A team that guards sites, surveys disasters and carries small supplies needs a hydrogen fuel cell hexacopter for development flights. Battery aircraft keep it waiting for chargers. This one should fly again as soon as its hydrogen cylinder is changed. The first flights are made outdoors, in dry weather, on a tether. If the hydrogen fails, there must be time to land under power.

It flies from open ground and travels in a van. A damaged arm must be changed in the field with hand tools. Five are built a year. It is a premium product: performance and safety come before cost.

The cylinder is given: 2.8 L, 196 bar, 116 mm in diameter and 408 mm long without its hand valve.

| Need | Target or limit |
|---|---|
| Mass ready to fly, without payload | 21 kg |
| Mass with payload | 25 kg at most, the class limit |
| Payload, hung underneath | 2 kg |
| Net fuel cell power | 2.7 kW on a 50 V supply |
| Hover with payload | at least 10 min |
| Short-term thrust with payload | at least 1.3 times the weight |
| Powered landing after hydrogen fails | at least 2 min |
| Span over turning blades | 2,500 mm at most |
| Height | 850 mm at most |
| Room under the payload hook, standing | at least 250 mm |
| Landing at 25 kg | 3 g, with drift up to the feet's grip (0.8) |
| Tether taken up at 1 m/s | 2 kN |
| Emergency stop | one action cuts the drives and shuts off the hydrogen |

## Design

## Lifting 25 kg on 2.7 kW

Power decides the rotors. My mass budget is 22.7 kg: modules and converter 7.6, hub, deck and tray 3.2, batteries, avionics and wiring 2.9, rotors, stators and controllers 2.6, arms 2.4, cylinder 2.1, legs 1.0, gas line 0.9.

With the rotors leaning 10°, each lifts 22.7 × 9.81 / (6 × cos 10°) = 38 N. A 28 inch disc of 0.397 m² ideally needs 235 W for that, or 335 W at a figure of merit of 0.7. Six rotors at 85% drive efficiency take 2.37 kW; with payload, 2.69 kW. By this estimate the stacks just hold the loaded aircraft, which a test must confirm.

Thrust of 1.3 times the weight needs 1.3^1.5 × 2.69 = 4.0 kW, so something else must supply the peaks.

| Choice | Taken | Alternative | Why it loses |
|---|---|---|---|
| Rotor | 28 inch | 24 inch | 2.69 × 28/24 = 3.1 kW in loaded hover |
| | | 32 inch | with the same 40 mm between tips it spans about 2,500 mm, all of the limit |
| Peak power | two 6S batteries | larger stacks | 1.3 kW more adds about 3.4 kg and saves 1 kg of batteries: about 27 kg loaded |
| Stacks | one on each side of the cylinder | above the cylinder | 680 + 10 + 184 = 874 mm high |
| Cylinder | on the deck | under the hub | takes 116 of the 320 mm under the hook |

A 30 inch rotor would fit and save about 7% of the power, but its arms would be 50 mm longer, and they are already short of stiffness.

## Drives

Each 100 rpm/V outrunner turns its propeller directly. Loaded hover takes 1.36 N m of its rated 1.5. On packs sagged to 41 V it reaches about 3,280 rpm, 63 N and 2.1 N m, against a peak of 3 N m. Six rotors then lift 6 × 63 × cos 10° = 372 N, 1.5 times the loaded weight. I design the mounts for 80 N.

## Arms that must not ring

The 40 × 2 mm carbon tube sees only 22 MPa at the outer clamp under 80 N. Stiffness sets its size. At 160 GPa with 0.6 kg at the tip, it rings at about 60 Hz on a rigid root; a 30 × 2 tube would come to 38 Hz, beside the 42 Hz of hover. The hub's give brings the real frame back near 42 Hz. I balance each rotor to 10 g mm and ask for a tap test, but hub and clamps must also be stiffened until the arms ring clear of hover.

Each tube passes through two split clamps between the hub plates, at radii of 97.5 and 162.5 mm. Full thrust loads them with 0.74 and 0.82 kN, and a 3 g landing on a foot 420 mm out with 0.96 and 1.2 kN, or up to 2.4 and 2.7 kN with drift along the arm. An M5 cross screw through the inner clamp clocks the tube and stops it pulling out; each leg arm has a second, through the outer clamp. With its cross screws out and four nuts loose, the arm slides out.

The arms rise 10°. Legs set square to them then lean outward and put the feet on a 420 mm radius instead of 329 mm. The rotors lean inward by the same angle, which costs 1.5% of the lift.

## Landing and tether

Three legs always stand firm. At 3 g each foot takes 25 × 9.81 × 3 / 3 = 245 N, and with drift 0.8 × 245, or about 195 N, sideways. Over 520 mm that twists the arm with 102 N m. Ignoring clamp friction, a single cross screw would bear on each 2 mm tube wall with 270 MPa. So a second goes through each leg arm's outer clamp, from below so that it comes out with the deck on. If both share the twist evenly, the pressure halves to about 135 MPa; the proof load must show whether they do. This is the joint I trust least. The second screw's holes lie where the tube bends most: drift along the arm gives 73 MPa there, and several times that at their edges, so the proof load must push that way too. A plain pin goes through the holes before each screw, to push the leads aside.

The tether pulls on a thick four-armed spider under the battery tray. Four posts carry the load up to the hatch, 19 mm from its screws, so the thin tray only follows.

## Heat, water and hydrogen

Each 75-cell stack gives 46 V at 32 A, or 2.94 kW gross for the pair. Converter, fans, valves and avionics may take 0.24 kW of that if 2.7 kW is to be left. Each stack also makes 32 × 75 × (1.25 − 0.61) = 1.5 kW of heat. A 160 mm fan blows inward through the cells; a duct beside the cylinder leads the damp air down through the deck, and a chute turns it outward, away from the converter. Purged hydrogen enters this duct and is thinned there.

Eight sprung tie rods at 710 N press on 47 × 182 mm of cells: about 0.7 MPa. Slots and foam take up the scatter in stack length.

The regulator hangs under the hub and drops 196 bar to 0.7 bar. A relief valve vents aft, and a normally closed solenoid feeds both stacks.

## Making five a year

No mould or die pays at this number.

| Pieces | Material | Process and what it asks |
|---|---|---|
| Hub plates, deck, hatch, controller plate, arch, leg plates, spider | aluminium 6061-T6 | laser cut; flat profiles |
| Clamps, motor mounts, leg sockets, end plates | aluminium 6061-T6 | milled; inside corners rounded for the cutter |
| Posts, propeller caps | aluminium 6061-T6 | turned |
| Tray, radio shelf, camera bracket | aluminium 5052-H32 | laser cut and bent; this temper takes a 2 mm bend |
| Ducts, chutes, cradles, mast, mount covers | PA12 | printed; thin curved walls need no tool |
| Collectors | copper, gold plated | laser cut and bent |
| Stack bands | stainless steel 304 | laser cut |
| Insulators | phenolic laminate | milled |
| Power board | FR4 | circuit board; copper heavy enough for the drives' peak current |
| Pads and skirts | foam, EPDM | cut from sheet |

Carbon plates would be lighter, but our shop does not cut carbon laminate. The mass target pays for that. They must be bought in ready cut, and their nuts and standoffs bonded, since laminate can't take clinched ones: hub plates, hatch and deck weigh 1.8 kg, so this saves 1.8 × (1 − 1.6/2.7) = 0.7 kg at best; the stiffer parts take some of it back.

Bought in: carbon tubes, motors, controllers, propellers, cell packs, fans, gas fittings, hybrid converter, batteries and avionics.

## Leads and the stop switch

Loaded hover draws 54 A at 50 V. Peaks reach 188 A, so the mains are 6 AWG with 200 A plugs and a 200 A contactor. Supply and signal pairs run inside each arm, with 100 mm of slack so that the controller can be plugged outside its mount and the hatch lowered. The stop switch drops the contactor and lets the hydrogen solenoid close.

## Building and servicing it

The hub screws stand in the bottom plate and locate the clamp halves and top plate. Arms slide in, then the legs, the hatch with its electronics, and the complete power deck go on. Tray, regulator, batteries, cylinder, hose and propellers follow. To change an arm, the hatch is lowered to unplug it. To change the cylinder, its hand valve is shut, the line is bled, and its hose coupling and two straps are undone; it lifts and slides forward under the arch.

## Check against the brief

| Target | Verdict |
|---|---|
| 21 kg ready to fly | missed: 22.7 kg; carbon plates leave at least 22.0 kg, so would you accept more than 21? |
| 25 kg with payload | to be weighed: 24.7 kg on the budget, only 0.3 kg to spare for the stiffer hub and deck and the solenoid at the cylinder |
| 2 kg payload | to be tested: loaded hover takes 2.69 of the 2.7 kW; if the changes bring the aircraft to 25 kg, it takes 2.69 × (25/24.7)^1.5 = 2.74 kW, and the packs must add 0.04 kW, or 9 Wh in 13 min, from the 117 − 90 = 27 Wh above their landing reserve |
| 2.7 kW net, 50 V | not shown: 2.94 kW gross leaves 0.24 kW for losses, of which the fans take 0.1; the converter's loss at full load has to be had from its maker, and the net power measured |
| 10 min hover | about 13 min: 40 g × 33.3 Wh/g × 0.49 = 650 Wh, at 2.94 kW gross; to be flown |
| 1.3 times the weight | 1.5 by calculation; to be tested |
| 2 min landing | 2.6 min from full packs (80% of 146 Wh at 2.69 kW); loaded hover leaves nothing to recharge them, so to be tested; the flight controller is set to land as soon as the packs can give only 2.69 kW × 2 min = 90 Wh more |
| Span, height | met: 2,200 of 2,500 mm and 772 of 850 mm; with its blades turned lengthwise it is about 1.4 m wide for the van |
| 250 mm under the hook | met: 320 mm under the shackle |
| 3 g landing with drift | missed: the deck's corners may yield; cross screws, leg clamps and arm tubes are to be proof-loaded |
| 2 kN tether | not shown: spider at 142 MPa, under the 240 MPa yield of 6061-T6; hatch and screws have to be worked out, and the whole path proof-loaded |
| One-action stop | missed in flight: one press does both, but the switch lies inside the ring of rotors, so while they turn it is done by radio; hose and regulator stay under pressure until the hand valve is shut and the line is bled; a latching relay in the switch's line, opened by one radio button and reset only by hand, must do both in flight, and must also let a normally closed solenoid at the cylinder shut; the gas left in the line is still bled by hand, and the solenoid needs a bleed valve on its cylinder side too, or up to 196 bar stays trapped at the coupling; the relay's drive, the solenoid's place and the hose's new course have to be worked out |
| Given cylinder | met: drawn 116 mm across and 408 mm long, between exhaust ducts at least 139 mm apart |
| Flies again once the cylinder is changed | not shown: the packs must be ready too; hover without payload leaves 2.7 − 2.37 = 0.33 kW to charge them, loaded hover nothing; their charge over repeated flights has to be worked out, and a spare pair carried if it runs down |
| Arm changed with hand tools | to be tried: the hatch is lowered, and many of the hub nuts lie in a gap of about 7 mm under chutes and converter, so a thin 7 mm spanner goes with the aircraft |

The deck may begin to yield at its corner posts in landings from about 0.7 m/s, by estimate. It and its corner screws are checked after any hard landing. It carries the cylinder, so its corners must be made strong enough for the 3 g landing, by more posts: the next sheet, 4.76 mm, would add 0.3 kg to its 0.6 kg, all that the class limit leaves. The exhaust chutes stand where the posts would go, and the stacks would cover their screws, so their places have to be worked out.

The model that follows does not yet have the stiffer hub and clamps, the deck's extra posts, the stop's relay and cylinder solenoid, or the carbon plates. It must not be released for flight before the arms, deck and emergency stop are put right and the leg joints and the tether's path have passed their proof loads. The carbon plates can come later if the loaded aircraft weighs under 25 kg.

design.py (build123d, millimetres) builds the pieces and their assembly, and ends with product, the parts list, where each made piece names the folder of its shop programs. Its other words: bodies: what moves as one, the first standing still; joins: how the copies of a body hold; joints: a tree, each at 0 in the pose drawn; holds_by: the pair that keeps a setting, or hand, or load; cables: drawn only; order: each copy with the way it comes from, and how far; show: about six seconds of the product at work; carries: the load of its use; yearly: how many are made in a year; spec: the ratings, loads, sizes and flows of such a product; drives: what moves each axis; tools: tool points with their payload; balances: it walks, flies, swims or balances. Part 1 of 4:

FILE: design.py
"""Hydrogen fuel cell hexacopter: 22 kg, two air-cooled stacks of 2.7 kW net in all, a 2.8 L cylinder, six 28 inch rotors."""
from itertools import pairwise
from math import copysign, cos, radians, sin, tan

from build123d import *


YEARLY = 5
SHEET, THICK, SHEET_CORNER = 1.9, 3.04, 3  # stock gauges: for brackets, and for plates that carry the aircraft
EDGE_BREAK = 0.3  # on both faces of the hub plates, deck and arch, round their outlines and windows
CLINCH_HOLE = 5.4
PIN_D, PIN_L, PIN_SEAT, PIN_HOLE = 4, 8, 3.98, 4.1  # dowels of leg clamps and hatch
JACK_W, JACK_H, JACK_DEPTH = 8, 4.5, 3  # socket for a latching JST GH plug
XT_W, XT_H, XT_IN, XT_OUT = 15.5, 8.2, 6, 16  # XT60 plug
CLEAR = {3: 3.4, 4: 4.5, 5: 5.5, 6: 6.6}
PITCH = {3: 0.5, 4: 0.7, 5: 0.8, 6: 1, 8: 0.75, 10: 1, 12: 1.5, 14: 1.5, 18: 1.5}
PORT, PORT_LENGTH, GAS_BORE = 10, 8, 4  # gas ports M10 x 1 to DIN 3852, for tube 6 x 4
SEAL_D, SEAL_BORE, SEAL_T = 14, 10.2, 1  # sealing washer DIN 7603 A
UP, DOWN, LEFT, RIGHT, FRONT, BACK = (0, 0, 1), (0, 0, -1), (-1, 0, 0), (1, 0, 0), (0, -1, 0), (0, 1, 0)
ON_FACE = (Align.CENTER, Align.CENTER, Align.MIN)

# Hub
FLOOR_Z, HUB_GAP = 450, 68  # upper face of the bottom plate, and the room over it
ROOF_Z = FLOOR_Z + HUB_GAP
BELLY_Z, TOP_Z = FLOOR_Z - THICK, ROOF_Z + THICK
HATCH_Z, HATCH_R, HATCH_OPENING, HATCH_SCREW_R = BELLY_Z - THICK, 91, 166, 95
TOP_W, TOP_L, PAD_R, PAD_W = 288, 316, 169, 64
POST_D, SHORT_POST, LONG_POST, POST_THREAD = 8, 30, 54, 10
TRAY_POST = 58  # leaves a swollen pack and its strap room under the bus lugs
ROOT_MID, ROOT_SPAN = 130, 65  # two split clamps to an arm
ROOT_RADII = (ROOT_MID - ROOT_SPAN / 2, ROOT_MID + ROOT_SPAN / 2)
CLAMP_W, CLAMP_GAP = 58, 1
ROOT_T, ROOT_RING, ROOT_ARCH, ROOT_FILLET, ROOT_SCREW_Y, ROOT_HOLE = 10, 24.5, 40, 3.5, 24.5, 4.3
CROSS_D, CROSS_L, CROSS_HOLE, CROSS_WAY, CROSS_CROWN = 5, 55, 5.1, 10, 27.5  # a screw through each arm's inner clamp, and through each leg arm's outer one

# Arms: X runs along the tube, from the hub's axis
ARMS, RISE = 6, 10
AZIMUTHS = [-90 + 360 / ARMS * k for k in range(ARMS)]
ARM_Z = FLOOR_Z + HUB_GAP / 2 - ROOT_MID * tan(radians(RISE))
ROOT_SHORT = HUB_GAP / 2 - ROOT_SPAN / 2 * tan(radians(RISE))
ROOT_TALL = HUB_GAP - ROOT_SHORT
ARM_D, ARM_WALL, ARM_START, MOTOR_AT = 40, 2, 84, 772
CROSS_AT = ROOT_RADII[0] / cos(radians(RISE))
SLACK_R, SLACK_PITCH, SLACK_FROM, SLACK_QUARTERS = 11, 110, 140, 21  # the leads lie in an open coil, 100 longer than the tube

# Motor mount: X from the motor's axis
MOUNT_W, MOUNT_H, MOUNT_R, MOUNT_END = 54, 51, 4, 25
NOSE_D, NOSE_R, NOSE_X, BLEND_FROM, BLEND_TO = 44, 21, -58, -50, -22
SEAT_D, SEAT_END, WAY_D, LEAD_IN = 40.2, -23, 36, 0.5  # bond line 0.1
ROOM_X, ROOM_R, MOUNT_WALL, MOUNT_ROOF, MOUNT_FLOOR = -20, 6.5, 1.6, 3, 2
ROOM_W, ROOM_H, ROOM_Z = MOUNT_W - 2 * MOUNT_WALL, MOUNT_H - MOUNT_ROOF - MOUNT_FLOOR, (MOUNT_FLOOR - MOUNT_ROOF) / 2
ARM_END = MOTOR_AT + SEAT_END
PHASE_X, PHASE_HOLE, KEY_HOLE, CLOCK_X, CLOCK_HOLE = 17, 9, 8, -28, 4.1
COVER_T, COVER_DEPTH, COVER_PLAY, COVER_SCREW_X, COVER_SCREW_Z = 2.5, 12, 0.6, 17, 16
ESC_L, ESC_W, ESC_H, ESC_SCREW_X = 42, 32, 12, 12
ESC_PANEL, ESC_SUPPLY, ESC_SIGNAL, ESC_PHASES = 12, (10.5, 21), (-12.5, 21), [(-2, 16), (3, 16), (-7, 16)]  # its sockets face the tube

# Motor and propeller: Z from the motor's seat
MOTOR_D, MOTOR_H, MOTOR_PCD = 87, 27, 36  # motor base: 4 x M4 on a 36 circle
STATOR_D, STATOR_BORE, STATOR_Z, STATOR_H, SLOTS, POLES, AIR_GAP, YOKE_D = 80, 50, 12, 8, 36, 42, 0.4, 84.4
SHAFT_D, BEARING_D, BEARING_W, BEARING_Z = 12, 21, 5, (2.5, 15.5)  # 6801 bearings
LEAD_OUT_Z = 7  # where the phase leads leave the stator
PROP_PCD, PROP_BOSS, PROP_HUB_D, PROP_HUB_H = 23, 10, 36, 7  # propeller seat: 4 x M3 on a 23 circle
CAP_D, CAP_T, CAP_PILOT, CAP_PILOT_H, CAP_BORE = 31, 2.5, 9.9, 2, 5
BLADE = [  # radius, leading edge ahead of the axis, its height, chord, pitch angle, thickness
    (15, 15, 3.5, 30, 0, 6), (30, 15, 3.8, 30, 4, 6), (48, 17, 5, 38, 15, 6), (68, 21, 6.5, 59, 24, 6), (92, 24, 7.5, 70, 23, 5.5),
    (130, 25, 8, 70, 19, 5), (180, 24, 8.5, 62, 15, 4.2), (240, 20, 9, 50, 12, 3.4), (295, 15, 9, 38, 10, 2.6), (335, 10, 9, 27, 9, 2),
    (349, 6, 8.5, 20, 8, 1.6), (355.5, -1, 7.5, 9, 8, 1)]
ROTOR_ANGLES = (88, 93, 93, 84, 82, 84)
HANDS = (-1, 1, -1, 1, -1, 1)  # 1 turns anticlockwise, seen from above

# Legs: Z from the arm's axis
LEG_AT, LEG_D, LEG_WALL, LEG_REACH, FOOT_T = 334, 38, 1.5, 520.5, 3.5
LEG_CLAMP_H, LEG_CLAMP_T, LEG_SCREW_X, LEG_SCREW_Y = 23, 8, 30, 25
SOCKET_D, SOCKET_H, SOCKET_HEAD, SOCKET_VENT, SOCKET_PITCH = 44, 24, 6, 18, 22
LUG_W, LUG_Y, SLIT, PINCH_Y, PINCH_Z = 16, 30, 1.6, 25.5, -15
LEG_SEAT_D = LEG_D + 0.2  # bond line 0.1
LEG_PLATE_T = 4.76
SOCKET_Z = -LEG_CLAMP_H - LEG_PLATE_T
LEG_L = LEG_REACH + SOCKET_Z - SOCKET_HEAD

# Fuel cell modules: from the middle of a stack, which lies along Y
DECK_Z = TOP_Z + SHORT_POST + THICK
DECK_L, WING_W, WING_L, VENT_X, VENT_W, VENT_L = 302, 380, 232, 100, 46, 220
STACK_X, CELLS, PACK_W, PACK_L, PACK_H = 162, 75, 47, 196, 182  # cell count
COLLECTOR_W, COLLECTOR_H, COLLECTOR_R, COLLECTOR_T = 44, 130, 4, 0.61
TAB_X, TAB_W, TAB_H, TAB_R, TAB_HOLE_Z = 31.5, 12, 18, 1, 13
INSULATOR_T, INSULATOR_FLOOR, POCKET_PLAY = 2.3, 1.8, 0.2
GAS_RING_D, GAS_RING_CORD, GAS_RING_SEAT = 11, 3, 17.2  # squeezed 20% between cell frame and end plate
COLLECTOR_Y = PACK_L / 2 + COLLECTOR_T
PLATE_Y, LEAD_Y = COLLECTOR_Y + INSULATOR_FLOOR, COLLECTOR_Y - TAB_HOLE_Z
PLATE_W, PLATE_H, PLATE_T, PLATE_WEB = 64, 184, 13, 3
BAY_W, BAY_H, RIB, RIB_FILLET, FIELD_H = 51, 57, 2.5, 2.6, 162
EAR_W, EAR_H, EAR_T, EAR_FILLET, EAR_X, EAR_Z = 82, 50, 4, 3.5, 37, 18.5
EAR_HOLE, SHOULDER_D, SHOULDER_L, SHOULDER_THREAD = 4.2, 4, 8, 5
ROD_X, ROD_L, NUT_WELL_D, NUT_WELL = 26, 226, 9.6, 9.5
SLEEVE_D, SLEEVE_L, SLEEVE_HOLE = 4, 199, 4.2
DISC_D, DISC_BORE, DISCS_FREE, DISCS_FITTED = 8, 3.2, 4.8, 4.2  # 710 N a rod, 0.67 MPa on the cells
LENGTH_PLAY = 2  # slots and gaps that take up the scatter of a stack's length
RODS = [(s * ROD_X, k * BAY_H / 2) for s in (-1, 1) for k in (-3, -1, 1, 3)]
PORT_Z, MANIFOLD_D, EDGE_X, EDGE_THREAD = 76, 6, 18, 7
EDGE_Y = PLATE_Y + PLATE_T / 2
BAND_T, BAND_W, DAMPER_D, DAMPER_H = 0.38, 49, 10, 10
STACK_Z = DECK_Z + DAMPER_H + BAND_T + PLATE_H / 2
DUCT_WALL, DUCT_LIP, DUCT_FROM, DUCT_H = 1.6, 10, 32.3, 188.6
DUCT_Y, DUCT_PAD_T = PLATE_Y - LENGTH_PLAY, 3
EXHAUST_TOP, EXHAUST_FOOT, EXHAUST_FLARE, PURGE_WAY, HOLDER_Z = 65, 89, 125, (45, -36), 54
FLANGE_W, FLANGE_L, FLANGE_T, SKIRT_W, SKIRT_T, VENT_R = 61, 252, 2.5, 7, 8, 10
CHUTE_DROP, CHUTE_LIP, CHUTE_SCREWS = 23, TOP_W / 2 + 3, [(x, y) for x in (86, 124) for y in (-131, 131)]
RING_T, RING_L, BARREL_D, CLIP_REACH, TIE_REACH, TIE_Z = 1, 17, 6.5, 7, 9, 400  # lugs of the stacks' leads, clips and ties
FAN_X, FAN_D, FAN_T, FAN_HUB, FAN_PITCH, FAN_BLADES = 64, 160, 35, 58, 128, 7
ARCH_SCREW_X, ARCH_SCREW_Z, ARCH_TOP, ARCH_UNDER = 28.5, (37, 72), 123, 119

# Cylinder
TANK_D, TANK_WALL, TANK_Z, TANK_BARREL, TANK_DOME, TANK_BASE, NECK_D, NECK_Y = 116, 8, 622, 302, 53, 45, 30, 212
VALVE_W, VALVE_L, VALVE_ROLL, KNOB_X, KNOB_Z = 26, 38, 15, 25, 20
COUPLER_D, COUPLER_L, COUPLER_ROLL, NIPPLE_Z = 27, 52, 40, 30
UNION, UNION_L, UNION_AT, FERRULE, HOSE_D, HOSE_BORE = 12, 8, 27, (8, 22), 6, 2  # unions M12 x 1.5 with a 24 degree cone, to ISO 8434-1
HOSE_FRONT, HOSE_SIDE = [(58, -251, 562), (61, -166, 536), (83, -148, 528), (139, -132, 538)], [(161, -131, 484), (194, -113, 442), (158, -81, 413)]  # its course before and after its clip
ORING_D, ORING_CORD, ORING_GROOVE = 16, 1.5, 1.15
CRADLE_Y, CRADLE_W, CRADLE_H, CRADLE_SCREWS = (-85, 52), 40, 47, (100, 30)
PAD_T, PAD_ARC, CRADLE_PAD_W, STRAP_W, STRAP_T = 2, 124, 36, 20, 1.5

# Equipment
DECK_POSTS = [(x, y) for x in (-137, -45, 45, 137) for y in (-144, 144)] + [(-63, 0), (63, 0)]
PILOT_POSTS = [(x, y) for x in (-72, 72) for y in (-14, 14)]
TRAY_POSTS = [(x, y) for x in (-38, 38) for y in (-66, 66)]
SHELF_POSTS = [(54, -121), (88, -121)]
UPPER_Z, SHELF_Z = BELLY_Z + SHORT_POST + SHEET, FLOOR_Z + SHORT_POST + SHEET
TRAY_Z = HATCH_Z - TRAY_POST
TRAY_W, TRAY_END, TRAY_STOP, STOP_PAD_H, SPIDER_T, SPIDER_ARM, SPIDER_HUB = 144, -72, 14, 10, 9.53, 13, (30, 26)
KEEL_Z, GAS_Z = TRAY_Z - SHEET - SPIDER_T, BELLY_Z - LONG_POST
BATTERY_L, BATTERY_W, BATTERY_H, BATTERY_Y = 138, 44, 40, 38
PLUG_W, PLUG_H, PLUG_IN, PLUG_OUT, PLUG_PINS = 34, 16, 10, 24, 17  # QS10
BOARD_R, BOARD_CORNER, BOARD_T, BOARD_HOLE_R, STANDOFF_D, STANDOFF_H = 60, 12, 2, 58, 4.2, 10
BOARD_Z = HATCH_Z + STANDOFF_H
SOCKET_AT, SOCKET_PINS, TERMINAL_AT, TERMINAL_Y, FEED_ANGLE = 47, 7.2, 8, 10, 60
TERMINAL_W, TERMINAL_H, TERMINAL_PINS, TERMINAL_PITCH, TERMINAL_HOLE, BUS_LUG_T, BUS_LUG_END = 13, 10, 5, 2.54, 1.5, 2, (28, 0, 5.5)
PILOT_PLUG, VALVE_PLUG, RADIO_PLUG, COIL_PLUG, STOP_PLUG, STANDBY_PLUG = (-21, 37), (-21, -37), (21, -37), (21, 37), (20, -29), (-19, -29)
CONTACTOR_AT, CONTACTOR_EARS, CONTACTOR_H, CONTACTOR_POLES, PEDESTAL, RECEIVER_X = 132, 42, 38, 22, (40, 20, 9), -135
PILOT_L, PILOT_W, PILOT_H, FOAM_T = 84, 44, 15, 3
CONVERTER_W, CONVERTER_L, CONVERTER_H, CONVERTER_FINS, CONVERTER_SCREWS = 88, 260, 22, 6.5, (60, 224)
BAY_L, BAY_DROP, INTAKE_Y = 22, 27.5, sum(CRADLE_Y) / 2  # its socket bays, and its fan
SHELF_X, SHELF_END, SHELF_Y, SHELF_W, SHELF_DROP, BEND_R = 46, 119, -135, 44, 27, 2
SWITCH_Y, SWITCH_DROP, SWITCH_HOLE, RADIO_AT = -143, 17, 8.4, (84, -140)
MAST_AT, MAST_FOOT, MAST_SCREWS, MAST_RAKE, MAST_H, MAST_BORE = (137, -168), (48, 30, 8), 36, (9, -18), 148, 10
MAST_SPIGOT, MAST_SEAT = 13, 13.5
WHIP_R, WHIP_Y, WHIP_L, WHIP_STUD = 143, 36, 95, 9  # radio antennas
LIGHT = (60, 5, 11)
WAY_L, WAY_W, GROMMET_T = 50, 24, 1.5
CAMERA_AT, CAMERA_Z, BRACKET_W, BRACKET_Y, BRACKET_TOP, BRACKET_SCREWS = (-86, -188), 466, 74, -160, 22, 46
BRACKET_SCREW_Y, BRACKET_NOSE, BRACKET_ROUND, PIVOT_H = -146, 20, 30, 34
REGULATOR_AT, REGULATOR, REGULATOR_SCREWS, HIGH_Z, LOW_Z = (109, -80), (62, 36, 56), (50, 24), -35, -15
LOW_X, REGULATOR_WELL, VENT_Z = 11, 9, 16
SUPPLY_L, SENSOR_L, TAIL_L, TAIL_R, TAIL_BEND, SENSOR_PLUG_L = 28, 20, 8, 50, 25, 30
EYE_DROP, EYE_STUD, EYE_WIRE, SHACKLE_WIRE, SHACKLE_L, LINK_WIRE, LINK_PITCH, LINK_W, LINKS = 30, 20, 6, 5, 25, 2.5, 26, 12, 12


def seat(at, way=UP):
    """A place whose Z points the given way."""
    return Plane(origin=at, z_dir=way).location


def corners(w, h):
    return [(x * w / 2, y * h / 2) for x, y in ((1, 1), (-1, 1), (-1, -1), (1, -1))]


def polar(r, angle, side=0):
    a = radians(angle)
    return (r * cos(a) - side * sin(a), r * sin(a) + side * cos(a))


def boss(d, at, way, length, mode=Mode.ADD):
    with Locations(seat(at, way)):
        Cylinder(d / 2, length, align=ON_FACE, mode=mode)


def hole(d, at, way, depth):
    boss(d, at, way, depth, Mode.SUBTRACT)


def tapped(d, at, way, depth):
    """A blind thread, drilled three pitches deeper."""
    hole(d, at, way, depth)
    hole(d - PITCH[d], at, way, depth + 3 * PITCH[d])


def block(size, at=(0, 0, 0), r=0, mode=Mode.ADD):
    """A block that stands on the point, with its upright edges rounded."""
    with BuildSketch(Plane(origin=at)) as plan:
        RectangleRounded(size[0], size[1], r) if r else Rectangle(size[0], size[1])
    extrude(plan.sketch, size[2], mode=mode)


def pierce(d, points):
    with Locations(*points):
        Circle(d / 2, mode=Mode.SUBTRACT)


def slots(d, points):
    with Locations(*points):
        SlotOverall(d + LENGTH_PLAY, d, rotation=90, mode=Mode.SUBTRACT)


def mouth(at, across, way):
    """The place of a socket: Z points out of it, and X along its width."""
    return Plane(at, across, way).location


def keyed(w, h):
    """The section of a plug that goes in one way only."""
    with BuildSketch() as section:
        Rectangle(w, h)
        chamfer(section.vertices().group_by(Axis.X)[0], h / 4)
    return section.sketch


def sockets(places, w=JACK_W, h=JACK_H, depth=JACK_DEPTH):
    for place in places:
        extrude(place * keyed(w, h), -depth, mode=Mode.SUBTRACT)


ROOT_SCREWS = [polar(r, a, s * ROOT_SCREW_Y) for a in AZIMUTHS for r in ROOT_RADII for s in (-1, 1)]
LEG_ARM_WAYS = [polar(ROOT_RADII[1], a) for a in AZIMUTHS[1::2]]
BOARD_HOLES = [polar(BOARD_HOLE_R, a + 30) for a in AZIMUTHS]
HATCH_HOLES = [polar(HATCH_SCREW_R, a + 30) for a in AZIMUTHS]
HATCH_KEY = polar(90, 180, 11)
BELLY_EDGE = polar(PAD_R, -30, PAD_W / 2)[0]
WHIP_HOLES = [polar(WHIP_R, a, s * WHIP_Y) for a, s in ((0, 1), (60, -1), (120, -1), (120, 1))]  # two for telemetry, two for the receiver
CHUTE_HOLES = [(s * x, y) for s in (1, -1) for x, y in CHUTE_SCREWS]
BELLY_WAYS = [Rot(0, 0, a) * Pos(0, 128) for a in (30, 150)]
CONTACTOR_HOLES = [polar(CONTACTOR_AT, FEED_ANGLE, TERMINAL_Y + s * CONTACTOR_EARS / 2) for s in (-1, 1)]
MAST_HOLES = [(MAST_AT[0] + s * MAST_SCREWS / 2, MAST_AT[1]) for s in (-1, 1)]
BRACKET_HOLES = [(CAMERA_AT[0] + s * BRACKET_SCREWS / 2, BRACKET_SCREW_Y) for s in (-1, 1)]
REGULATOR_HOLES = [(REGULATOR_AT[0] + x, REGULATOR_AT[1] + y) for x, y in corners(*REGULATOR_SCREWS)]
MOTOR_HOLES = [polar(MOTOR_PCD / 2, 45 + 90 * k) for k in range(4)]
PROP_HOLES = [polar(PROP_PCD / 2, 45 + 90 * k) for k in range(4)]
LEG_SCREWS = corners(2 * LEG_SCREW_X, 2 * LEG_SCREW_Y)
SOCKET_HOLES = corners(SOCKET_PITCH, SOCKET_PITCH)
EDGE_HOLES = corners(2 * EDGE_X, 2 * EDGE_Y)
EAR_HOLES = corners(2 * EAR_X, 2 * EAR_Z)
FAN_HOLES = corners(FAN_PITCH, FAN_PITCH)
ARCH_TAPS = [(s * ARCH_SCREW_X, z) for s in (-1, 1) for z in ARCH_SCREW_Z]
ARCH_HOLES = [(s * (STACK_X - ARCH_SCREW_X), z) for s in (-1, 1) for z in ARCH_SCREW_Z]
DAMPER_HOLES = [(s * (STACK_X + x), s * y) for s in (1, -1) for x, y in EDGE_HOLES]
CRADLE_HOLES = [(x, at + y) for at in CRADLE_Y for x, y in corners(*CRADLE_SCREWS)]


# ---------------------------------------------------------------- hub

def make_bottom_plate():
    with BuildPart() as plate:
        with BuildSketch() as plan:
            Polygon(*[polar(PAD_R, a, s * PAD_W / 2) for a in AZIMUTHS for s in (-1, 1)], align=None)
            fillet(plan.vertices(), 8)
            with Locations(*LEG_ARM_WAYS):
                Circle(CROSS_WAY / 2 + 4)  # a rim round the way of each outer cross screw
            Circle(HATCH_OPENING / 2, mode=Mode.SUBTRACT)
            with Locations(*[Rot(0, 0, a) * Pos(ROOT_MID, 0) for a in AZIMUTHS if a != AZIMUTHS[1]]):
                RectangleRounded(38, 44, 8, mode=Mode.SUBTRACT)  # lightening windows, but none over the regulator
            with Locations(Rot(0, 0, FEED_ANGLE) * Pos(CONTACTOR_AT, TERMINAL_Y)):
                RectangleRounded(PEDESTAL[0] + 1, PEDESTAL[1] + 1, 4.5, mode=Mode.SUBTRACT)
            with Locations(*BELLY_WAYS):
                SlotOverall(WAY_L, WAY_W, mode=Mode.SUBTRACT)
            pierce(CLEAR[4], ROOT_SCREWS + SHELF_POSTS + CONTACTOR_HOLES + REGULATOR_HOLES)
            pierce(CROSS_WAY, [polar(ROOT_RADII[0], a) for a in AZIMUTHS] + LEG_ARM_WAYS)
            pierce(CLEAR[6], WHIP_HOLES)
            pierce(PIN_SEAT, [HATCH_KEY])
            pierce(CLINCH_HOLE, HATCH_HOLES)
        extrude(amount=THICK)
    return plate.part


def make_hatch():
    """Power board and flight controller stand on it. A dowel lets it seat one way only; the bus is bolted on from below, through its middle"""
    with BuildPart() as plate:
        with BuildSketch() as plan:
            RegularPolygon(HATCH_R, ARMS, major_radius=False)
            fillet(plan.vertices(), 10)
            Circle(46, mode=Mode.SUBTRACT)
            pierce(CLEAR[4], HATCH_HOLES + PILOT_POSTS + TRAY_POSTS + [HATCH_KEY])
            pierce(STANDOFF_D, BOARD_HOLES)
        extrude(amount=THICK)
    return plate.part


def make_top_plate():
    with BuildPart() as plate:
        with BuildSketch() as plan:
            Rectangle(TOP_W, TOP_L)
            with PolarLocations(PAD_R, ARMS, AZIMUTHS[0]):
                Rectangle(50, PAD_W, align=(Align.MAX, Align.CENTER))
            with Locations((MAST_AT[0], MAST_AT[1] + 8)):
                Rectangle(MAST_FOOT[0], MAST_FOOT[1] + 16)
            fillet(plan.vertices(), 3)
            RectangleRounded(104, 156, 40, mode=Mode.SUBTRACT)  # lightening windows
            with Locations(*[Rot(0, 0, a) * Pos(ROOT_MID, 0) for a in AZIMUTHS[1:]]):
                RectangleRounded(38, 34, 8, mode=Mode.SUBTRACT)
            with Locations(*[Rot(0, 0, a) * Pos(ROOT_MID, 0) for a in (60, 120)]):
                RectangleRounded(38, 50, 8, mode=Mode.SUBTRACT)
            pierce(CLEAR[4], ROOT_SCREWS + DECK_POSTS + BRACKET_HOLES)
            pierce(CLEAR[3], MAST_HOLES)
            pierce(MAST_SEAT, [MAST_AT])
        extrude(amount=THICK)
    return plate.part


def make_grommet():
    with BuildPart() as grommet:
        for z, high, grow in ((-GROMMET_T, GROMMET_T, 2 * GROMMET_T), (0, THICK, 0), (THICK, GROMMET_T, 2 * GROMMET_T)):
            with BuildSketch(Plane.XY.offset(z)):
                SlotOverall(WAY_L + grow, WAY_W + grow)
                SlotOverall(WAY_L - 2 * GROMMET_T, WAY_W - 2 * GROMMET_T, mode=Mode.SUBTRACT)
            extrude(amount=high)
    return grommet.part


def make_deck():
    with BuildPart() as plate:
        with BuildSketch() as plan:
            Rectangle(TOP_W, DECK_L)
            Rectangle(WING_W, WING_L)
            fillet(plan.vertices(), 7)
            with GridLocations(2 * VENT_X, 0, 2, 1):
                RectangleRounded(VENT_W, VENT_L, VENT_R, mode=Mode.SUBTRACT)  # the stacks' air leaves here
            with GridLocations(2 * STACK_X, 0, 2, 1):
                RectangleRounded(30, 170, 10, mode=Mode.SUBTRACT)
            with Locations((0, INTAKE_Y)):
                RectangleRounded(80, 76, 12, mode=Mode.SUBTRACT)  # fresh air to the converter's fan
            pierce(CLEAR[4], DECK_POSTS + corners(*CONVERTER_SCREWS))
            pierce(CLEAR[3], CRADLE_HOLES + CHUTE_HOLES)
            slots(CLEAR[3], DAMPER_HOLES)
        extrude(amount=THICK)
    return plate.part


def tray_openings():
    with BuildSketch() as openings:
        with Locations(*[(0, s * BATTERY_Y + k * (BATTERY_W + STRAP_T) / 2) for s in (-1, 1) for k in (-1, 1)]):
            SlotOverall(STRAP_W + 0.5, 3)  # as wide as the strap, so that it can't wander
        with GridLocations(80, 2 * BATTERY_Y, 2, 2):
            RectangleRounded(36, 26, 8)
        with GridLocations(80, 0, 2, 1):
            RectangleRounded(36, 26, 8)
        with Locations(*TRAY_POSTS):
            Circle(CLEAR[4] / 2)
        Circle(CLEAR[6] / 2)
    return openings.sketch


def make_battery_tray():
    """The packs slide in on rubber pads until they meet the rubber strip on its flange"""
    x = BATTERY_L / 2 + PAD_T
    with BuildPart() as tray:
        with BuildSketch(Plane.XZ) as section:
            Polygon((TRAY_END, 0), (x + SHEET, 0), (x + SHEET, TRAY_STOP), (x, TRAY_STOP), (x, SHEET), (TRAY_END, SHEET), align=None)
            fillet(section.vertices().sort_by_distance((x + SHEET, 0))[0], BEND_R + SHEET)
            fillet(section.vertices().sort_by_distance((x, SHEET))[0], BEND_R)
        extrude(amount=TRAY_W / 2, both=True)
        fillet(tray.edges().filter_by(Axis.Z).group_by(Axis.X)[0] + tray.edges().filter_by(Axis.X).group_by(Axis.Z)[-1], SHEET_CORNER)
        extrude(tray_openings(), SHEET, mode=Mode.SUBTRACT)
    return tray.part


def make_tether_spider():
    w, h = SPIDER_HUB
    with BuildPart() as spider:
        with BuildSketch() as plan:
            Rectangle(w, h)
            for x, y in TRAY_POSTS:
                SlotCenterPoint(((copysign(w / 2, x) + x) / 2, y / 2), (x, y), SPIDER_ARM)
            fillet(plan.vertices().filter_by(lambda v: Vector(v).length < w), 3)
            pierce(CLEAR[4], TRAY_POSTS)
            pierce(CLEAR[6], [(0, 0)])
        extrude(amount=SPIDER_T)
    return spider.part


def make_controller_plate():
    with BuildPart() as plate:
        with BuildSketch():
            RectangleRounded(158, PILOT_W, 7)
            pierce(CLEAR[4], PILOT_POSTS)
            pierce(20, [(-55, 0), (55, 0)])
        extrude(amount=SHEET)
    return plate.part


def make_controller_pad():
    with BuildPart() as pad:
        block((PILOT_L - 4, PILOT_W - 4, FOAM_T), r=4)
    return pad.part


def root_clamp_profile(height, crown):
    """The face of a clamp half before it is bored: two legs, and between them the ring with a flat crown."""
    apex = ROOT_RING / cos(radians(45))
    half = [(ROOT_ARCH / 2, -height - 10), (ROOT_ARCH / 2, ROOT_ARCH / 2 - apex), (apex - crown, -crown)]
    with BuildSketch() as profile:
        with Locations((0, -CLAMP_GAP / 2)):
            Rectangle(CLAMP_W, height - CLAMP_GAP / 2, align=(Align.CENTER, Align.MAX))
        with BuildSketch(mode=Mode.SUBTRACT) as relief:
            Polygon(*half, *[(-x, y) for x, y in half[::-1]], align=None)
            fillet(relief.vertices().group_by(Axis.Y)[-1], ROOT_FILLET)
    return profile.sketch


def root_clamp(height, crown, cross_hole):
    """Half a clamp about the tube's axis, bored at the arm's rise. Turned over, a lower half is an upper one."""
    with BuildPart() as clamp:
        extrude(Plane.YZ * root_clamp_profile(height, crown), ROOT_T / 2, both=True)
        Cylinder(ARM_D / 2, 3 * ROOT_T, rotation=(0, 90 - RISE, 0), mode=Mode.SUBTRACT)
        for s in (-1, 1):
            hole(ROOT_HOLE, (0, s * ROOT_SCREW_Y, 0), DOWN, height)
        hole(cross_hole, (0, 0, 0), DOWN, height)
    return clamp.part


def make_short_clamp():
    return root_clamp(ROOT_SHORT, ROOT_RING, CROSS_HOLE)


def make_tall_clamp():
    return root_clamp(ROOT_TALL, CROSS_CROWN, CROSS_D)


def make_short_pinned_clamp():
    """The upper half of a leg arm's outer clamp, which holds the second cross screw's thread"""
    return root_clamp(ROOT_SHORT, CROSS_CROWN, CROSS_D)


def make_tall_pinned_clamp():
    """The lower half, which the second cross screw passes"""
    return root_clamp(ROOT_TALL, CROSS_CROWN, CROSS_HOLE)


def post(length):
    with BuildPart() as part:
        Cylinder(POST_D / 2, length, align=ON_FACE)
        chamfer(part.edges().filter_by(GeomType.CIRCLE), LEAD_IN)
        tapped(4, (0, 0, 0), UP, POST_THREAD)
        tapped(4, (0, 0, length), DOWN, POST_THREAD)
    return part.part


def make_short_post():
    return post(SHORT_POST)


def make_long_post():
    return post(LONG_POST)


def make_tray_post():
    return post(TRAY_POST)


# ---------------------------------------------------------------- arms

def arm_tube(leg):
    with BuildPart() as tube:
        with BuildSketch(Plane.YZ.offset(ARM_START)):
            Circle(ARM_D / 2)
            Circle(ARM_D / 2 - ARM_WALL, mode=Mode.SUBTRACT)
        extrude(amount=ARM_END - ARM_START)
        with Locations(*[Pos(r / cos(radians(RISE)), 0, 0) * Rot(0, RISE, 0) for r in ROOT_RADII[:1 + leg]]):  # these holes clock motor and leg to the hub
            Cylinder(CROSS_HOLE / 2, 2 * ARM_D, mode=Mode.SUBTRACT)
        hole(CLOCK_HOLE, (MOTOR_AT + CLOCK_X, 0, 0), DOWN, ARM_D)
        if leg:
            for s in (-1, 1):
                hole(PIN_HOLE, (LEG_AT + s * LEG_SCREW_X, 0, ARM_D), DOWN, 2 * ARM_D)
    return tube.part


def make_arm_tube():
    return arm_tube(False)


def make_leg_arm_tube():
    return arm_tube(True)


def bush(d, length):
    """A nylon bush that keeps leads off a metal edge"""
    with BuildPart() as part:
        boss(d, (0, 0, 0), UP, length)
        chamfer(part.edges().group_by(Axis.Z)[-1], 0.3)
        boss(d + 2, (0, 0, 0), DOWN, 1)
        hole(d - 1.8, (0, 0, -1), UP, length + 1)
    return part.part


def make_tube_bush():
    return bush(ARM_D - 2 * ARM_WALL, 3)


def make_phase_bush():
    return bush(PHASE_HOLE, MOUNT_ROOF + 5.5)


def make_motor_mount():
    with BuildPart() as mount:
        with BuildSketch(Plane.YZ.offset(BLEND_FROM)) as nose:
            RectangleRounded(NOSE_D, NOSE_D, NOSE_R)
        with BuildSketch(Plane.YZ.offset(BLEND_TO)) as box:
            RectangleRounded(MOUNT_W, MOUNT_H, MOUNT_R)
        loft(ruled=True)
        extrude(nose.sketch, NOSE_X - BLEND_FROM)
        extrude(box.sketch, MOUNT_END - BLEND_TO)
        with BuildSketch(Plane.YZ.offset(ROOM_X)):
            with Locations((0, ROOM_Z)):
                RectangleRounded(ROOM_W, ROOM_H, ROOM_R)
        extrude(amount=MOUNT_END - ROOM_X, mode=Mode.SUBTRACT)
        with BuildSketch():
            Polygon((NOSE_X, 0), (ROOM_X, 0), (ROOM_X, WAY_D / 2), (SEAT_END, WAY_D / 2), (SEAT_END, SEAT_D / 2),
                    (NOSE_X + LEAD_IN, SEAT_D / 2), (NOSE_X, SEAT_D / 2 + LEAD_IN), align=None)
        revolve(axis=Axis.X, mode=Mode.SUBTRACT)
        for x, y in MOTOR_HOLES:
            hole(CLEAR[4], (x, y, 0), UP, MOUNT_H)
            hole(KEY_HOLE, (x, y, 0), DOWN, MOUNT_H)  # the motor's screws and their key pass here
        hole(PHASE_HOLE, (PHASE_X, 0, 0), UP, MOUNT_H)
        hole(4, (CLOCK_X, 0, 0), DOWN, MOUNT_H)
        for s in (-1, 1):
            hole(CLEAR[3], (s * ESC_SCREW_X, 0, 0), DOWN, MOUNT_H)
            hole(CLEAR[3], (COVER_SCREW_X, -MOUNT_W / 2, s * COVER_SCREW_Z), BACK, MOUNT_W)
    return mount.part


def make_mount_cover():
    with BuildPart() as cover:
        with BuildSketch(Plane.YZ):
            with Locations((0, ROOM_Z)):
                RectangleRounded(ROOM_W - COVER_PLAY, ROOM_H - COVER_PLAY, ROOM_R)
        extrude(amount=-COVER_DEPTH)
        chamfer(cover.edges().group_by(Axis.X)[0], 0.8)
        block((COVER_DEPTH, ESC_W + 3, MOUNT_H), (-COVER_DEPTH / 2, 0, -MOUNT_H / 2), mode=Mode.SUBTRACT)
        block((COVER_DEPTH, ROOM_W - 4, 22), (-COVER_DEPTH / 2, 0, -11), mode=Mode.SUBTRACT)
        with BuildSketch(Plane.YZ):
            RectangleRounded(MOUNT_W, MOUNT_H, MOUNT_R)
        extrude(amount=COVER_T)
        fillet(cover.edges().group_by(Axis.X)[-1], 1)
        for s in (-1, 1):
            hole(2.3, (COVER_SCREW_X - MOUNT_END, -MOUNT_W / 2, s * COVER_SCREW_Z), BACK, MOUNT_W)
    return cover.part


def make_speed_controller():
    """It is plugged in front of the mount, and then slides in"""
    with BuildPart() as esc:
        block((ESC_L, ESC_W, ESC_H), ((ROOM_X + MOUNT_END) / 2, 0, 0), r=3)
        block((10, ESC_W, 18), (ESC_PANEL + 5, 0, ESC_H))
        sockets([mouth((ESC_PANEL, *ESC_SUPPLY), UP, LEFT)], XT_W, XT_H)
        sockets([mouth((ESC_PANEL, *ESC_SIGNAL), UP, LEFT)])
        for y, z in ESC_PHASES:
            hole(3.5, (ESC_PANEL, y, z), RIGHT, JACK_DEPTH)
        for s in (-1, 1):
            hole(3, (s * ESC_SCREW_X, 0, 0), UP, 7)
    return esc.part


def make_motor_base():
    with BuildPart() as base:
        with BuildSketch(Plane.XZ):
            r, low, high = BEARING_D / 2, BEARING_Z[0] + BEARING_W, BEARING_Z[1]
            Polygon((r, 0), (26, 0), (36, 6), (36, 7.5), (34.5, 7.5), (26.5, 3), (26.5, STATOR_Z), (STATOR_BORE / 2, STATOR_Z), (STATOR_BORE / 2, 18),
                    (23.5, 18), (23.5, 6), (13, 6), (13, high + BEARING_W), (r, high + BEARING_W), (r, high), (r - 1, high), (r - 1, low), (r, low), align=None)
        revolve(axis=Axis.Z)
        with BuildSketch():
            with PolarLocations(31, 12):
                SlotOverall(11, 5, rotation=90)
        extrude(amount=8, mode=Mode.SUBTRACT)
        for x, y in MOTOR_HOLES:
            hole(4, (x, y, 0), UP, 6)
        hole(PHASE_HOLE, (PHASE_X, 0, 0), UP, 6)  # the phase leads' way, through the foot and under the stator's seat
        block((6, PHASE_HOLE, 5.5), (STATOR_BORE / 2, 0, 6), mode=Mode.SUBTRACT)
    return base.part


def make_motor_stator():
    with BuildPart() as stator:
        with BuildSketch(Plane.XY.offset(STATOR_Z)):
            Circle(STATOR_BORE / 2 + 3)
            with PolarLocations(STATOR_D / 2 - 0.1, SLOTS):
                Rectangle(13, 2.2, align=(Align.MAX, Align.CENTER))
                Rectangle(1.2, 5.2, align=(Align.MAX, Align.CENTER))
            Circle(STATOR_BORE / 2, mode=Mode.SUBTRACT)
        extrude(amount=STATOR_H)
        with BuildSketch(Plane.XY.offset(STATOR_Z - 1.5)):  # a coil on each tooth
            with PolarLocations(33.5, SLOTS):
                Rectangle(9, 4.4)
        extrude(amount=STATOR_H + 3)
        block((20, PHASE_HOLE - 1, 4), (PHASE_X + 6.5, 0, LEAD_OUT_Z), r=1)  # sleeved ends of the windings
    return stator.part


def make_motor_bell():
    with BuildPart() as bell:
        with BuildSketch(Plane.XZ):
            r, rim, top = SHAFT_D / 2, MOTOR_D / 2, BEARING_Z[1] + BEARING_W
            Polygon((3, 1), (r + 1.2, 1), (r + 1.2, BEARING_Z[0]), (r, BEARING_Z[0]), (r, top), (r + 1.2, top), (r + 1.2, 21.5), (16, 21.5), (17, 24), (YOKE_D / 2, 22.5),
                    (YOKE_D / 2, 9.5), (rim, 9.5), (rim, 23), (rim - 1.5, 24.5), (16, 26.5), (16, MOTOR_H), (PROP_BOSS / 2, MOTOR_H), (PROP_BOSS / 2, MOTOR_H + 3.5),
                    (PROP_BOSS / 2 - LEAD_IN, MOTOR_H + 4), (3, MOTOR_H + 4), align=None)
        revolve(axis=Axis.Z)
        with BuildSketch(Plane.XY.offset(21)) as vents:
            Circle(38)
            Circle(18.5, mode=Mode.SUBTRACT)
            with PolarLocations(28, 6, 30):
                Rectangle(30, 4.5, mode=Mode.SUBTRACT)
            fillet(vents.vertices(), 2.5)
            with PolarLocations(40.2, 36):
                Rectangle(2, 3.6)
        extrude(amount=6, mode=Mode.SUBTRACT)
        for x, y in PROP_HOLES:
            hole(3, (x, y, MOTOR_H), DOWN, 5.5)
    return bell.part


def make_motor_magnets():
    with BuildPart() as ring:
        with BuildSketch(Plane.XY.offset(STATOR_Z - 0.5)):
            Circle(YOKE_D / 2)
            Circle(STATOR_D / 2 + AIR_GAP, mode=Mode.SUBTRACT)
            with PolarLocations(STATOR_D / 2, POLES):
                Rectangle(3.6, 1, mode=Mode.SUBTRACT)
        extrude(amount=STATOR_H + 1)
    return ring.part


def ring(outer, inner, height):
    with BuildPart() as part:
        Cylinder(outer / 2, height, align=ON_FACE)
        hole(inner, (0, 0, 0), UP, height)
    return part.part


def make_bearing_outer():
    return ring(BEARING_D, 15, BEARING_W)


def make_bearing_inner():
    return ring(14.9, SHAFT_D, BEARING_W)


def aerofoil(hand, radius, ahead, height, chord, angle, thick):
    """A cambered section of the blade that lies along +X."""
    def spot(along, up):
        back, lift = polar(along * chord, -angle, up * thick / 2 + min(angle, 10) / 60 * chord * along * (1 - along))
        return (hand * (ahead - back), height + lift)
    shape = ((1, 0.15), (0.75, 0.58), (0.5, 0.9), (0.28, 1), (0.1, 0.8), (0.025, 0.44))
    with BuildSketch(Plane.YZ.offset(radius)) as section:
        with BuildLine():
            skin = Spline(*[spot(a, t) for a, t in shape], spot(0, 0), *[spot(a, -t) for a, t in shape[::-1]])
            Line(skin @ 1, skin @ 0)
        make_face()
    return section.sketch


def propeller(hand):
    with BuildPart() as prop:
        blade = loft([aerofoil(hand, *row) for row in BLADE])
        add(blade.rotate(Axis.Z, 180))
        block((PROP_HUB_D + 4, PROP_HUB_D - 4, PROP_HUB_H), r=6)
        hole(PROP_BOSS + 0.05, (0, 0, 0), UP, PROP_HUB_H)
        for x, y in PROP_HOLES:
            hole(3.1, (x, y, 0), UP, PROP_HUB_H)
    return prop.part


def make_propeller_cw():
    return propeller(-1)


def make_propeller_ccw():
    return propeller(1)


def make_propeller_cap():
    with BuildPart() as cap:
        with BuildSketch(Plane.XZ):
            r, pilot, bore = CAP_D / 2, CAP_PILOT / 2, CAP_BORE / 2
            Polygon((bore, -CAP_PILOT_H), (pilot - LEAD_IN, -CAP_PILOT_H), (pilot, LEAD_IN - CAP_PILOT_H), (pilot, 0), (r, 0), (r, CAP_T), (bore, CAP_T), align=None)
        revolve(axis=Axis.Z)
        for x, y in PROP_HOLES:
            hole(CLEAR[3], (x, y, 0), UP, CAP_T)
    return cap.part


# ---------------------------------------------------------------- legs

def leg_clamp_plan():
    with BuildSketch() as plan:
        RectangleRounded(LEG_CLAMP_T, CLAMP_W, 3)
    return plan.sketch


def make_leg_clamp():
    with BuildPart() as clamp:
        extrude(Plane.XY.offset(-LEG_CLAMP_H) * leg_clamp_plan(), LEG_CLAMP_H - CLAMP_GAP / 2)
        hole(ARM_D, (-LEG_CLAMP_T, 0, 0), RIGHT, 2 * LEG_CLAMP_T)
        for s in (-1, 1):
            hole(CLEAR[3], (0, s * LEG_SCREW_Y, 0), DOWN, LEG_CLAMP_H)
        hole(PIN_SEAT, (0, 0, 0), DOWN, LEG_CLAMP_H)  # a dowel keys each half to the arm
    return clamp.part


def leg_plate(lower):
    with BuildPart() as plate:
        with BuildSketch():
            RectangleRounded(2 * LEG_SCREW_X + LEG_CLAMP_T + 2, CLAMP_W + 2, 5)
            pierce(CLEAR[3], LEG_SCREWS)
            if lower:
                pierce(CLEAR[3], SOCKET_HOLES)
            else:
                SlotOverall(42, 32, mode=Mode.SUBTRACT)
        extrude(amount=LEG_PLATE_T if lower else THICK)
    return plate.part


def make_upper_leg_plate():
    return leg_plate(False)


def make_lower_leg_plate():
    return leg_plate(True)


def socket_plan():
    with BuildSketch() as plan:
        Circle(SOCKET_D / 2)
        Rectangle(LUG_W, LUG_Y, align=(Align.CENTER, Align.MIN))
        fillet(plan.vertices().group_by(Axis.Y)[-2], ROOT_FILLET)
        fillet(plan.vertices().group_by(Axis.Y)[-1], 1)
    return plan.sketch


def make_leg_socket():
    """The tube is bonded into its bare seat with the motor mounts' epoxy. The pinch screw is tightened after the cure, and keeps the bond pressed."""
    with BuildPart() as socket:
        extrude(socket_plan(), -SOCKET_H)
        with BuildSketch(Plane.XZ):
            Polygon((0, -SOCKET_H), (LEG_SEAT_D / 2 + LEAD_IN, -SOCKET_H), (LEG_SEAT_D / 2, LEAD_IN - SOCKET_H), (LEG_SEAT_D / 2, -SOCKET_HEAD),
                    (SOCKET_VENT / 2, -SOCKET_HEAD), (SOCKET_VENT / 2, 0), (0, 0), align=None)
        revolve(axis=Axis.Z, mode=Mode.SUBTRACT)
        block((SLIT, LUG_Y + 2, SOCKET_H), (0, LUG_Y / 2, -SOCKET_H), mode=Mode.SUBTRACT)
        for x, y in SOCKET_HOLES:
            hole(3, (x, y, 0), DOWN, SOCKET_HEAD)
        hole(CLEAR[4], (0, PINCH_Y, PINCH_Z), RIGHT, LUG_W)
        hole(KEY_HOLE, (LUG_W / 2 - LEAD_IN, PINCH_Y, PINCH_Z), RIGHT, LUG_W)  # spot face
        hole(4, (0, PINCH_Y, PINCH_Z), LEFT, LUG_W)
    return socket.part


def make_leg_tube():
    return ring(LEG_D, LEG_D - 2 * LEG_WALL, LEG_L)


def make_foot():
    with BuildPart() as foot:
        boss(LEG_D + 1, (0, 0, 0), DOWN, FOOT_T)
        fillet(foot.edges().group_by(Axis.Z)[0], 2)
        bore = LEG_D - 2 * LEG_WALL
        boss(bore - 1, (0, 0, 0), UP, 14)
        with Locations(*[(0, 0, z) for z in (2, 6, 10)]):  # barbs, which the tube squeezes
            Cone(bore / 2 + 0.4, bore / 2 - 0.5, 3, align=ON_FACE)
        hole(LEG_D - 10, (0, 0, 2), UP, 12)
    return foot.part


# ---------------------------------------------------------------- fuel cell modules

def cell_frame():
    """The outline of a cell's insulating frame, whose ears the four outer tie rods locate"""
    with BuildSketch() as frame:
        Rectangle(PACK_W, PACK_H)
        with GridLocations(0, 3 * BAY_H, 1, 2):
            Rectangle(2 * ROD_X + 9, PACK_H - 3 * BAY_H)
        fillet(frame.vertices(), 2)
        pierce(SLEEVE_HOLE, corners(2 * ROD_X, 3 * BAY_H))
    return frame.sketch


def make_cell_pack():
    """Bipolar plates and membranes in one block: an air channel to each cell, hydrogen through the insulating frames at top and bottom"""
    with BuildPart() as pack:
        extrude(Plane.XZ.offset(-PACK_L / 2) * cell_frame(), PACK_L)
        for s in (-1, 1):
            hole(MANIFOLD_D, (0, s * PACK_L / 2, s * PORT_Z), (0, -s, 0), PACK_L - 1)
            hole(3, (0, s * (PACK_L / 2 - 3), -PORT_Z), UP, 2 * PORT_Z)  # the anode channels, as two bores
        with BuildSketch(Plane.YZ.offset(-PACK_W / 2)):
            with GridLocations(2.5, 0, CELLS, 1):
                Rectangle(1.3, 2 * PORT_Z - 14)
        extrude(amount=PACK_W, mode=Mode.SUBTRACT)
    return pack.part


def collector_face(play=0):
    """It covers the cells' active field only, and stays clear of the gas ports."""
    with BuildSketch() as face:
        RectangleRounded(COLLECTOR_W + 2 * play, COLLECTOR_H + 2 * play, COLLECTOR_R)
    return face.sketch

def make_collector():
    with BuildPart() as collector:
        extrude(collector_face(), COLLECTOR_T)
        with BuildSketch(Plane.XZ) as tab:
            t = COLLECTOR_T
            Polygon((0, 0), (TAB_X, 0), (TAB_X, TAB_H), (TAB_X - t, TAB_H), (TAB_X - t, t), (0, t), align=None)
            fillet(tab.vertices().sort_by_distance((TAB_X, 0))[0], TAB_R + t)
            fillet(tab.vertices().sort_by_distance((TAB_X - t, t))[0], TAB_R)
        extrude(amount=TAB_W / 2, both=True)
        hole(CLEAR[3], (TAB_X, 0, TAB_HOLE_Z), LEFT, COLLECTOR_T)
    return collector.part


def make_ring_lug():
    with BuildPart() as lug:
        with BuildSketch():
            with Locations((3, 0)):
                SlotOverall(13, 7)
            Circle(CLEAR[3] / 2, mode=Mode.SUBTRACT)
        extrude(amount=RING_T)
        boss(BARREL_D, (RING_L, 0, BARREL_D / 2 + 0.25), LEFT, 10)
    return lug.part


def edge_clip(d):
    """Its jaws grip a plate's edge, and its eye holds a lead or a hose"""
    with BuildPart() as clip:
        block((13, 10, THICK + 3), (-2.5, 0, -THICK - 1.5), r=1)
        boss(d + 3, (CLIP_REACH, 0, -THICK - 1.5), UP, THICK + 3)
        hole(d, (CLIP_REACH, 0, -THICK - 1.5), UP, THICK + 3)
        block((12, 10, THICK), (-6, 0, -THICK), mode=Mode.SUBTRACT)
    return clip.part


def make_edge_clip():
    return edge_clip(5)


def make_hose_clip():
    return edge_clip(HOSE_D + 0.4)


def make_post_clip():
    """It snaps on a post of the battery tray, and holds the gas tube that crosses the belly"""
    with BuildPart() as clip:
        boss(POST_D + 4, (0, 0, -5), UP, 10)
        boss(HOSE_D + 3, (-4, TIE_REACH, 0), RIGHT, 8)
        hole(POST_D, (0, 0, -5), UP, 10)
        hole(HOSE_D + 0.2, (-6, TIE_REACH, 0), RIGHT, 12)
        block((POST_D + 4, 4, 10), (0, -4.5, -5), mode=Mode.SUBTRACT)
    return clip.part


def insulator_outline():
    with BuildSketch() as outline:
        RectangleRounded(PLATE_W, PACK_H, EAR_FILLET)
    return outline.sketch


def make_insulator():
    """It rides on the sleeved tie rods. The collector lies in its pocket and stands 0.1 proud; the port's O-ring lies in one of its bores"""
    with BuildPart() as plate:
        extrude(insulator_outline(), INSULATOR_T)
        with BuildSketch(Plane.XY.offset(INSULATOR_FLOOR)):
            add(collector_face(POCKET_PLAY))
            Rectangle(PLATE_W, TAB_W + 2 * POCKET_PLAY, align=(Align.MIN, Align.CENTER))
        extrude(amount=INSULATOR_T, mode=Mode.SUBTRACT)
        with Locations(*RODS):
            Hole(SLEEVE_HOLE / 2)
        with GridLocations(0, 2 * PORT_Z, 1, 2):
            Hole(GAS_RING_SEAT / 2)
    return plate.part


def o_ring(bore, cord):
    with BuildPart() as seal:
        Torus((bore + cord) / 2, cord / 2)
    return seal.part


def make_stack_seal():
    return o_ring(GAS_RING_D, GAS_RING_CORD)


def make_rod_sleeve():
    return ring(SLEEVE_D, 3, SLEEVE_L)


def make_disc_springs():
    """Four nested pairs face to face, as they sit: pressed nearly flat"""
    return ring(DISC_D, DISC_BORE, DISCS_FITTED)


def make_shoulder_screw():
    """Its shoulder seats on the duct's insert, and slides in the end plate's ear."""
    with BuildPart() as part:
        boss(3, (0, 0, 0), DOWN, SHOULDER_THREAD)
        boss(SHOULDER_D, (0, 0, 0), UP, SHOULDER_L)
        boss(6.5, (0, 0, SHOULDER_L), UP, 3)
        chamfer(part.edges().group_by(Axis.Z)[-1], LEAD_IN)
        with BuildSketch(Plane.XY.offset(SHOULDER_L + 3)):
            RegularPolygon(1, 6, major_radius=False)
        extrude(amount=-2, mode=Mode.SUBTRACT)
    return part.part


def end_plate_outline():
    with BuildSketch() as outline:
        Rectangle(PLATE_W, PLATE_H)
        Rectangle(EAR_W, EAR_H)
        fillet(outline.vertices(), EAR_FILLET)
    return outline.sketch


def end_plate_pockets():
    """Three bays, each with a cross of ribs and a rib through its middle. The gas port takes the lowest pocket's place."""
    w, h = BAY_W / 2, BAY_H / 2
    rim = [(w, -h), (w, 0), (w, h), (-w, h), (-w, 0), (-w, -h), (w, -h)]
    short = ((FIELD_H + RIB) / 2 - BAY_H) / h
    with BuildSketch() as pockets:
        for bay in (-1, 0, 1):
            for k in range(5 if bay < 0 else 6):
                size = short if (bay, k) == (1, 2) else 1
                with BuildSketch():
                    Polygon(*[(size * x, bay * BAY_H + size * y) for x, y in ((0, 0), rim[k], rim[k + 1])], align=None)
                    offset(amount=-RIB / 2 - RIB_FILLET, kind=Kind.INTERSECTION)
                    offset(amount=RIB_FILLET)
    return pockets.sketch


def make_end_plate():
    with BuildPart() as plate:
        extrude(end_plate_outline(), EAR_T)
        block((PLATE_W, PLATE_H, PLATE_T), r=EAR_FILLET)
        extrude(Plane.XY.offset(PLATE_WEB) * end_plate_pockets(), PLATE_T, dir=UP, mode=Mode.SUBTRACT)
        with Locations(*[(x, y, PLATE_T) for x, y in RODS]):
            CounterBoreHole(CLEAR[3] / 2, NUT_WELL_D / 2, NUT_WELL)
        with Locations(*EAR_HOLES):
            Hole(EAR_HOLE / 2)
        with Locations((0, -PORT_Z)):
            Hole(PORT / 2)
        for x, y in ARCH_TAPS:
            tapped(3, (x, y, PLATE_T), DOWN, EDGE_THREAD)
        for x, s in corners(2 * EDGE_X, 2):
            tapped(3, (x, s * PLATE_H / 2, PLATE_T / 2), (0, -s, 0), EDGE_THREAD)
    return plate.part


def make_stack_band():
    with BuildPart() as band:
        with BuildSketch():
            RectangleRounded(BAND_W, 2 * (PLATE_Y + PLATE_T), 3)
            slots(CLEAR[3], EDGE_HOLES)
        extrude(amount=BAND_T)
    return band.part


def make_damper():
    with BuildPart() as damper:
        boss(DAMPER_D, (0, 0, 0), UP, DAMPER_H)
        boss(3, (0, 0, DAMPER_H), UP, 6)
        hole(3, (0, 0, 0), UP, 5)
    return damper.part


def duct_fittings():
    """What both ducts have: lips that lap over the stack's bands and end plates, bosses for inserts, and a plug holder at each end."""
    lap = PLATE_H / 2 - EAR_H / 2 - EAR_FILLET - 1
    for s, z in corners(2, 2 * EAR_Z):
        block((9, 7, 9), (EAR_X, s * (DUCT_Y - 4), z - 4.5))
        hole(4, (EAR_X, s * DUCT_Y, z), (0, -s, 0), 6)
    for s in (-1, 1):
        for z in (-PLATE_H / 2, PLATE_H / 2 - lap):
            block((DUCT_WALL, 6, lap), (DUCT_FROM + DUCT_WALL / 2, s * PLATE_Y, z))
        block((10, 10, 32), (EAR_X + 0.5, s * (PLATE_Y + 2), HOLDER_Z - 8))
        block((7, 8, 22), (EAR_X + 0.5, s * (PLATE_Y + 4), HOLDER_Z - 3), mode=Mode.SUBTRACT)
    for z in (-DUCT_H / 2, DUCT_H / 2 - DUCT_WALL):
        block((DUCT_FROM - DUCT_LIP, 2 * DUCT_Y - 1.2, DUCT_WALL), ((DUCT_FROM + DUCT_LIP) / 2, 0, z))


def make_duct_pad():
    """Foam between a duct's end and the end plate's ear, squeezed by a third"""
    with BuildPart() as pad:
        with BuildSketch():
            RectangleRounded(9, EAR_H - 2, 2)
            pierce(EAR_HOLE, [(0, -EAR_Z), (0, EAR_Z)])
        extrude(amount=DUCT_PAD_T)
    return pad.part


def make_exhaust_skirt():
    """Foam between the exhaust duct's flange and the deck, squeezed 30%"""
    with BuildPart() as skirt:
        with BuildSketch():
            RectangleRounded(VENT_W + 2 * SKIRT_W, VENT_L + 2 * SKIRT_W, VENT_R + SKIRT_W)
            RectangleRounded(VENT_W, VENT_L, VENT_R, mode=Mode.SUBTRACT)
        extrude(amount=SKIRT_T)
    return skirt.part


def make_exhaust_chute():
    """Under the deck's vent it turns warm air, water and purged gas outward, over the top plate's edge and away from the converter"""
    back = VENT_X - VENT_W / 2
    with BuildPart() as chute:
        for wall, past, mode in ((DUCT_WALL, 0, Mode.ADD), (0, 10, Mode.SUBTRACT)):
            floor = DUCT_WALL - CHUTE_DROP - wall
            with BuildSketch(Plane.XZ) as section:
                Polygon((back - wall, 0), (back - wall, floor + 1.5), (CHUTE_LIP + past, floor), (CHUTE_LIP + past, floor + 4), (CHUTE_LIP - 9 + past, 0), align=None)
                fillet(section.vertices().sort_by_distance((back, floor))[0], 16 + wall)
            extrude(amount=VENT_L / 2 + wall, both=True, mode=mode)
        for x, y in CHUTE_SCREWS:
            block((9, 25, 8), (x, y - copysign(8, y), -8), r=1)
            hole(2.3, (x, y, 0), DOWN, 8)
    return chute.part


def exhaust_body(wall):
    """The exhaust duct's skin, or the room inside it: it swells toward the cylinder and flares at both ends on its way down."""
    top, foot, y = DUCT_H / 2 - wall, -DUCT_H / 2, DUCT_Y - wall
    with BuildPart() as body:
        with BuildSketch(Plane.XZ):
            with BuildLine():
                Polyline((EXHAUST_FOOT - wall, -75), (EXHAUST_FOOT - wall, foot), (DUCT_FROM + wall, foot), (DUCT_FROM + wall, top), (EXHAUST_TOP - wall, top), (EXHAUST_TOP - wall, 5))
                Bezier((EXHAUST_TOP - wall, 5), (EXHAUST_TOP - wall, -45 - wall), (EXHAUST_FOOT - wall, -50 - wall), (EXHAUST_FOOT - wall, -75))
            make_face()
        extrude(amount=EXHAUST_FLARE + 5, both=True)
        with BuildSketch(Plane.YZ):
            with BuildLine():
                flare = EXHAUST_FLARE - 1.2 * wall
                Polyline((y, -30), (y, top + 5), (-y, top + 5), (-y, -30))
                for s in (-1, 1):
                    Bezier((s * y, -30), (s * y, -60 - wall), (s * (flare - 5), -75 - wall), (s * flare, foot - 5))
                Line((-flare, foot - 5), (flare, foot - 5))
            make_face()
        extrude(amount=EXHAUST_FOOT + 5, both=True, mode=Mode.INTERSECT)
        fillet([e for e in body.edges() if e.bounding_box().min.X > EXHAUST_TOP - 3 and e.bounding_box().size.Z > 1], 9 - wall)
    return body.part


def make_exhaust_duct():
    with BuildPart() as duct:
        add(exhaust_body(0))
        add(exhaust_body(DUCT_WALL), mode=Mode.SUBTRACT)
        block((2 * DUCT_WALL + 1, PACK_L - 4, DUCT_H - 8), (DUCT_FROM, 0, 4 - DUCT_H / 2), mode=Mode.SUBTRACT)
        duct_fittings()
        with BuildSketch(Plane((STACK_X - VENT_X, 0, -DUCT_H / 2))):
            RectangleRounded(FLANGE_W, FLANGE_L, 4)
            RectangleRounded(VENT_W, VENT_L, VENT_R, mode=Mode.SUBTRACT)
        extrude(amount=-FLANGE_T)
        for s in (-1, 1):
            block((26, 3, 2), ((DUCT_FROM + EXHAUST_TOP) / 2 - 3, s * (DUCT_Y - 3), DUCT_H / 2), r=1)  # a rib along each upper end
        hole(CLEAR[4], (PURGE_WAY[0], -EXHAUST_FLARE, PURGE_WAY[1]), BACK, 2 * EXHAUST_FLARE)  # purged hydrogen is thinned in the exhaust air
    return duct.part
